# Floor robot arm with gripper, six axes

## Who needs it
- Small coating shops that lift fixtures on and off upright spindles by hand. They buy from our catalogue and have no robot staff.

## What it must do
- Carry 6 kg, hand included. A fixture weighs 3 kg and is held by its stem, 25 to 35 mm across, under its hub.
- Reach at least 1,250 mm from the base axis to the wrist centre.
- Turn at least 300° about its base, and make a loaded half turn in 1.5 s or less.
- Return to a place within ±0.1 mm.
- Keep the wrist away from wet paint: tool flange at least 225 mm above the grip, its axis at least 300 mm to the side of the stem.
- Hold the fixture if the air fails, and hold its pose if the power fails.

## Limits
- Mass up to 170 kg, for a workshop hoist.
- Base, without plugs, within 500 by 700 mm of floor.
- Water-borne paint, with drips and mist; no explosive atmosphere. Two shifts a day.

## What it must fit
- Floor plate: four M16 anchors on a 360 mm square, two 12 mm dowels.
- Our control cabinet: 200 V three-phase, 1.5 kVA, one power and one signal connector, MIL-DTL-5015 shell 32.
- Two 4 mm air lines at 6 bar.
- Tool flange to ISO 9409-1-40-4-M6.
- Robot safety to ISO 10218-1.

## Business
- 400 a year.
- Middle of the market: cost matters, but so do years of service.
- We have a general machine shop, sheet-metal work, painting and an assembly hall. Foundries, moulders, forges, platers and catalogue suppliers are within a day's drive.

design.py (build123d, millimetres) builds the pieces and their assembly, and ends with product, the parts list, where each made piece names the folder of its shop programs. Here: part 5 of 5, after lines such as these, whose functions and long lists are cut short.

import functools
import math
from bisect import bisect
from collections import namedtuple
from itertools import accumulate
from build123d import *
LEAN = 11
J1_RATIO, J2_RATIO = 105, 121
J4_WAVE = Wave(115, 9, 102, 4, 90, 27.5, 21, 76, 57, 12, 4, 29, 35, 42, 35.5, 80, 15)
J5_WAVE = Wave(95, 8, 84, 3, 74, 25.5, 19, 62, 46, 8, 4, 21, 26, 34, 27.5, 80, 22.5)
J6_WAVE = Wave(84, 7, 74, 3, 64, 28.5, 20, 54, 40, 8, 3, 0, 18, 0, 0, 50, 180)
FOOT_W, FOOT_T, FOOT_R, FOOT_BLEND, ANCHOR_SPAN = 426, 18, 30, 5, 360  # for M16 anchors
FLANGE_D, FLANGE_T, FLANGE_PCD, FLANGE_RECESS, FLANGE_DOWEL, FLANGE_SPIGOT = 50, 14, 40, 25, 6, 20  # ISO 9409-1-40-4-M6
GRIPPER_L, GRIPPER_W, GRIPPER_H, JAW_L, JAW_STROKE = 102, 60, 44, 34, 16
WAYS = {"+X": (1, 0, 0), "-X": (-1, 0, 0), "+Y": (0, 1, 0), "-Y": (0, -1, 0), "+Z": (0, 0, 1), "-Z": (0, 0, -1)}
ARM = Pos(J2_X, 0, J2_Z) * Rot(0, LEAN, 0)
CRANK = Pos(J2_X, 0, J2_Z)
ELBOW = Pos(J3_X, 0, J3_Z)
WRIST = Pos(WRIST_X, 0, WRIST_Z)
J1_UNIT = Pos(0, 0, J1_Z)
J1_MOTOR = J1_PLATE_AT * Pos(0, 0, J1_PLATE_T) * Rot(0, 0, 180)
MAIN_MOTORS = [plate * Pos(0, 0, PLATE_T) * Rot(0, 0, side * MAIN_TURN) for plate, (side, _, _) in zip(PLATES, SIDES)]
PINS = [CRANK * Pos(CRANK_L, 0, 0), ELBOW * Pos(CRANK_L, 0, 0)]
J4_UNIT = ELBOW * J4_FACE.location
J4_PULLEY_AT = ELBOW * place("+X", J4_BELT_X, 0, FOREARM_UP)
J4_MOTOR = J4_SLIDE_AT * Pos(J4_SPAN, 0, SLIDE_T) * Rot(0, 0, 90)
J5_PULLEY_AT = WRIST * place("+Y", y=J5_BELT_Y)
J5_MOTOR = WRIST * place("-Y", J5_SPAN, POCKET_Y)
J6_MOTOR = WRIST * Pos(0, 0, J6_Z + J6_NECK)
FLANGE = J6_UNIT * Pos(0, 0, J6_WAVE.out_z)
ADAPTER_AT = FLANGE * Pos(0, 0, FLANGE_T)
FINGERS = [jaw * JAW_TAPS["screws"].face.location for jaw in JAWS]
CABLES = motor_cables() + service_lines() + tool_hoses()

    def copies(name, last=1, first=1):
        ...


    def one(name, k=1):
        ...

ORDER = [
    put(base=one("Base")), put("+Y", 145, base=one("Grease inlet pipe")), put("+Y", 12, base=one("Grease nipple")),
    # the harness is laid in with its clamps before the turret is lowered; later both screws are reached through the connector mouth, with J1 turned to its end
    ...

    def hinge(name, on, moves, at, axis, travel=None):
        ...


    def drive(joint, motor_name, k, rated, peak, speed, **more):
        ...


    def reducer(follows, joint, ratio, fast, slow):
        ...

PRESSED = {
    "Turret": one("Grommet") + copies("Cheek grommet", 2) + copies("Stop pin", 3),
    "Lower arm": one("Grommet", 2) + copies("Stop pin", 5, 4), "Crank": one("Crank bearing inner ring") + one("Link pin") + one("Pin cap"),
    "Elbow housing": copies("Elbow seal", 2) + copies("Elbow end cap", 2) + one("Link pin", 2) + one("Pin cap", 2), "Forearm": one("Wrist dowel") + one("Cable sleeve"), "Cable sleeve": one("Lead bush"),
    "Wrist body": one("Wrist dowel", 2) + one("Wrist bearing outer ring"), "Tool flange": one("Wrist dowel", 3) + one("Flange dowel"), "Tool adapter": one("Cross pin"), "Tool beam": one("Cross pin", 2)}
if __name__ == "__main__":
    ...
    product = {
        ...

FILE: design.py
        "joins": [["Blanking plug-1", "Forearm-1", "snap"], ["Elbow cover seal-1", "Elbow housing-1", "glue"], ["Turret lip-1", "Turret-1", "glue"], ["Hose liner-1", "Hose clip-1", "clamp"],
                  *([pin, seat, "press"] for pin, seat in zip(copies("Main dowel", 3), one("J1 reducer carrier") + copies("Main reducer carrier", 2))),
                  *([f"Lead coupling-{k}", f"Bundle clip-{k + 4}", "clamp"] for k in (1, 2)), *([f"Cable tie-{k}", "Tool post-1", "tie"] for k in (1, 2)),
                  *([copy, f"{seat}-1", "press"] for seat, pressed in PRESSED.items() for copy in pressed)],
        "joints": [
            hinge("J1", "base", "turret", J1_UNIT, "+Z", [-170, 170]),  # the controller ends all ranges, J1 to J3 just short of their buffers, and keeps tool and link rod off the robot and the floor
            hinge("J2", "turret", "lower arm", ARM, "-Y", [LEAN - 110, LEAN + 135]),  # 110 back and 135 forward of upright; far back, the crank must close on the arm to keep the rod off the turret
            hinge("J3", "lower arm", "elbow", ELBOW, "+Y", [30 - (90 - LEAN), 140 - (90 - LEAN)]),  # the crank stands 30 to 140 from the lower arm
            hinge("crank", "turret", "crank", CRANK, "+Y"), hinge("rod", "crank", "link rod", PINS[0], "+Y"),
            hinge("J4", "elbow", "forearm", J4_UNIT, "-X", [-180, 180]),
            hinge("J5", "forearm", "wrist", WRIST, "+Y", [-45, 225]),  # 135 each way from straight
            hinge("J6", "wrist", "flange", FLANGE, "-Z", [-360, 360]),
            hinge("J1 rotor", "turret", "J1 rotor", J1_MOTOR, "+Z"), hinge("J2 rotor", "turret", "J2 rotor", MAIN_MOTORS[0], "-Y"), hinge("J3 rotor", "turret", "J3 rotor", MAIN_MOTORS[1], "+Y"),
            hinge("J4 input", "elbow", "J4 input", J4_PULLEY_AT, "-X"), hinge("J4 rotor", "elbow", "J4 rotor", J4_MOTOR, "-X"),
            hinge("J5 input", "forearm", "J5 input", J5_PULLEY_AT, "+Y"), hinge("J5 rotor", "forearm", "J5 rotor", J5_MOTOR, "+Y"),
            hinge("J6 rotor", "wrist", "J6 rotor", J6_MOTOR, "-Z"),
            *({"name": name, "type": "slide", "on": "flange", "moves": name, "at": tuple(at.position), "axis": WAYS[way], "range": [0, JAW_STROKE]}
              for name, at, way in (("far jaw", FINGERS[0], "-Y"), ("near jaw", FINGERS[1], "+Y")))],
        "loops": [{"between": ["link rod", "elbow"], "at": tuple(PINS[1].position), "axis": WAYS["+Y"]}],
        "couples": [
            reducer("J1 rotor", "J1", -J1_RATIO, "J1 input gear-1", "J1 reducer carrier-1"), reducer("J2 rotor", "J2", J2_RATIO, "Main input gear-1", "Main reducer carrier-1"),
            reducer("J3 rotor", "crank", J2_RATIO, "Main input gear-2", "Main reducer carrier-2"),
            *(reducer(f"{axis} {part}", axis, -wave.ratio, f"{axis} reducer input-1", f"{axis} reducer output-1")
              for axis, part, wave in (("J4", "input", J4_WAVE), ("J5", "input", J5_WAVE), ("J6", "rotor", J6_WAVE))),
            *({"follows": f"{axis} rotor", "drive": f"{axis} input", "between": [f"Motor pulley-{k}", f"{axis} pulley-1"], "belt": f"{axis} belt-1"} for k, axis in enumerate(("J4", "J5"), 1))],
        "drives": [  # motor torque times ratio, less 20% in a cycloidal and 30% in a strain-wave reducer, or the reducer's own limit if that is lower
            drive("J1", "J1", 1, 336, 1000, 220), drive("J2", "Main", 1, 412, 1029, 200),
            drive("J3", "Main", 2, 412, 1029, 220, **{"with": "J2"}),  # it turns the crank against the turret, so it holds the forearm's own moment and J2 does not
            drive("J4", "Wrist", 1, 39, 117, 410), drive("J5", "Wrist", 2, 34, 74, 410), drive("J6", "J6", 1, 16, 34, 610),
            *({"joint": name, "by": ["Gripper body-1", f"Gripper jaw-{k}"], "rated": 100, "peak": 100, "speed": 60} for k, name in enumerate(("far jaw", "near jaw"), 1))],
        "stops": [{"joint": name, "at": at, "between": [f"Gripper jaw-{k}", "Gripper body-1"]} for k, name in enumerate(("far jaw", "near jaw"), 1) for at in (0, JAW_STROKE)],
        "tools": [{"on": "Tool flange-1", "at": tuple(ADAPTER_AT.position), "payload_kg": 6}],  # the tool, and 3 kg of work in its Vs; tilted, they ask up to 13 N m of J6 and 25 of J4 and J5
        "cables": CABLES,
        "order": ORDER,
        "show": [
            {"move": {"J2": 28, "J3": 16, "J5": 12}, "seconds": 1},
            {"move": {"far jaw": 11, "near jaw": 11}, "seconds": 0.3},
            {"move": {"J2": -5, "J3": -5, "J5": 0}, "seconds": 0.9},
            {"move": {"J1": 95, "J4": 35, "J5": 40, "J6": 90}, "seconds": 1.2},
            {"move": {"J1": -85, "J2": 30, "J3": 20, "J4": 0, "J5": 10, "J6": -90}, "seconds": 1.6},
            {"move": {"far jaw": 0, "near jaw": 0}, "seconds": 0.3},
            {"move": {"J1": 0, "J2": 0, "J3": 0, "J5": 0, "J6": 0}, "seconds": 1.1}],
        "stands": False,
        "mounted": ["Base-1"],
        "spec": {"grams": 151000,
                 "volts": 200, "watts": 1500, "mates": [["Tool flange-1", f"PCD {FLANGE_PCD}"], ["Base-1", f"holes {ANCHOR_SPAN}"]]},
    }
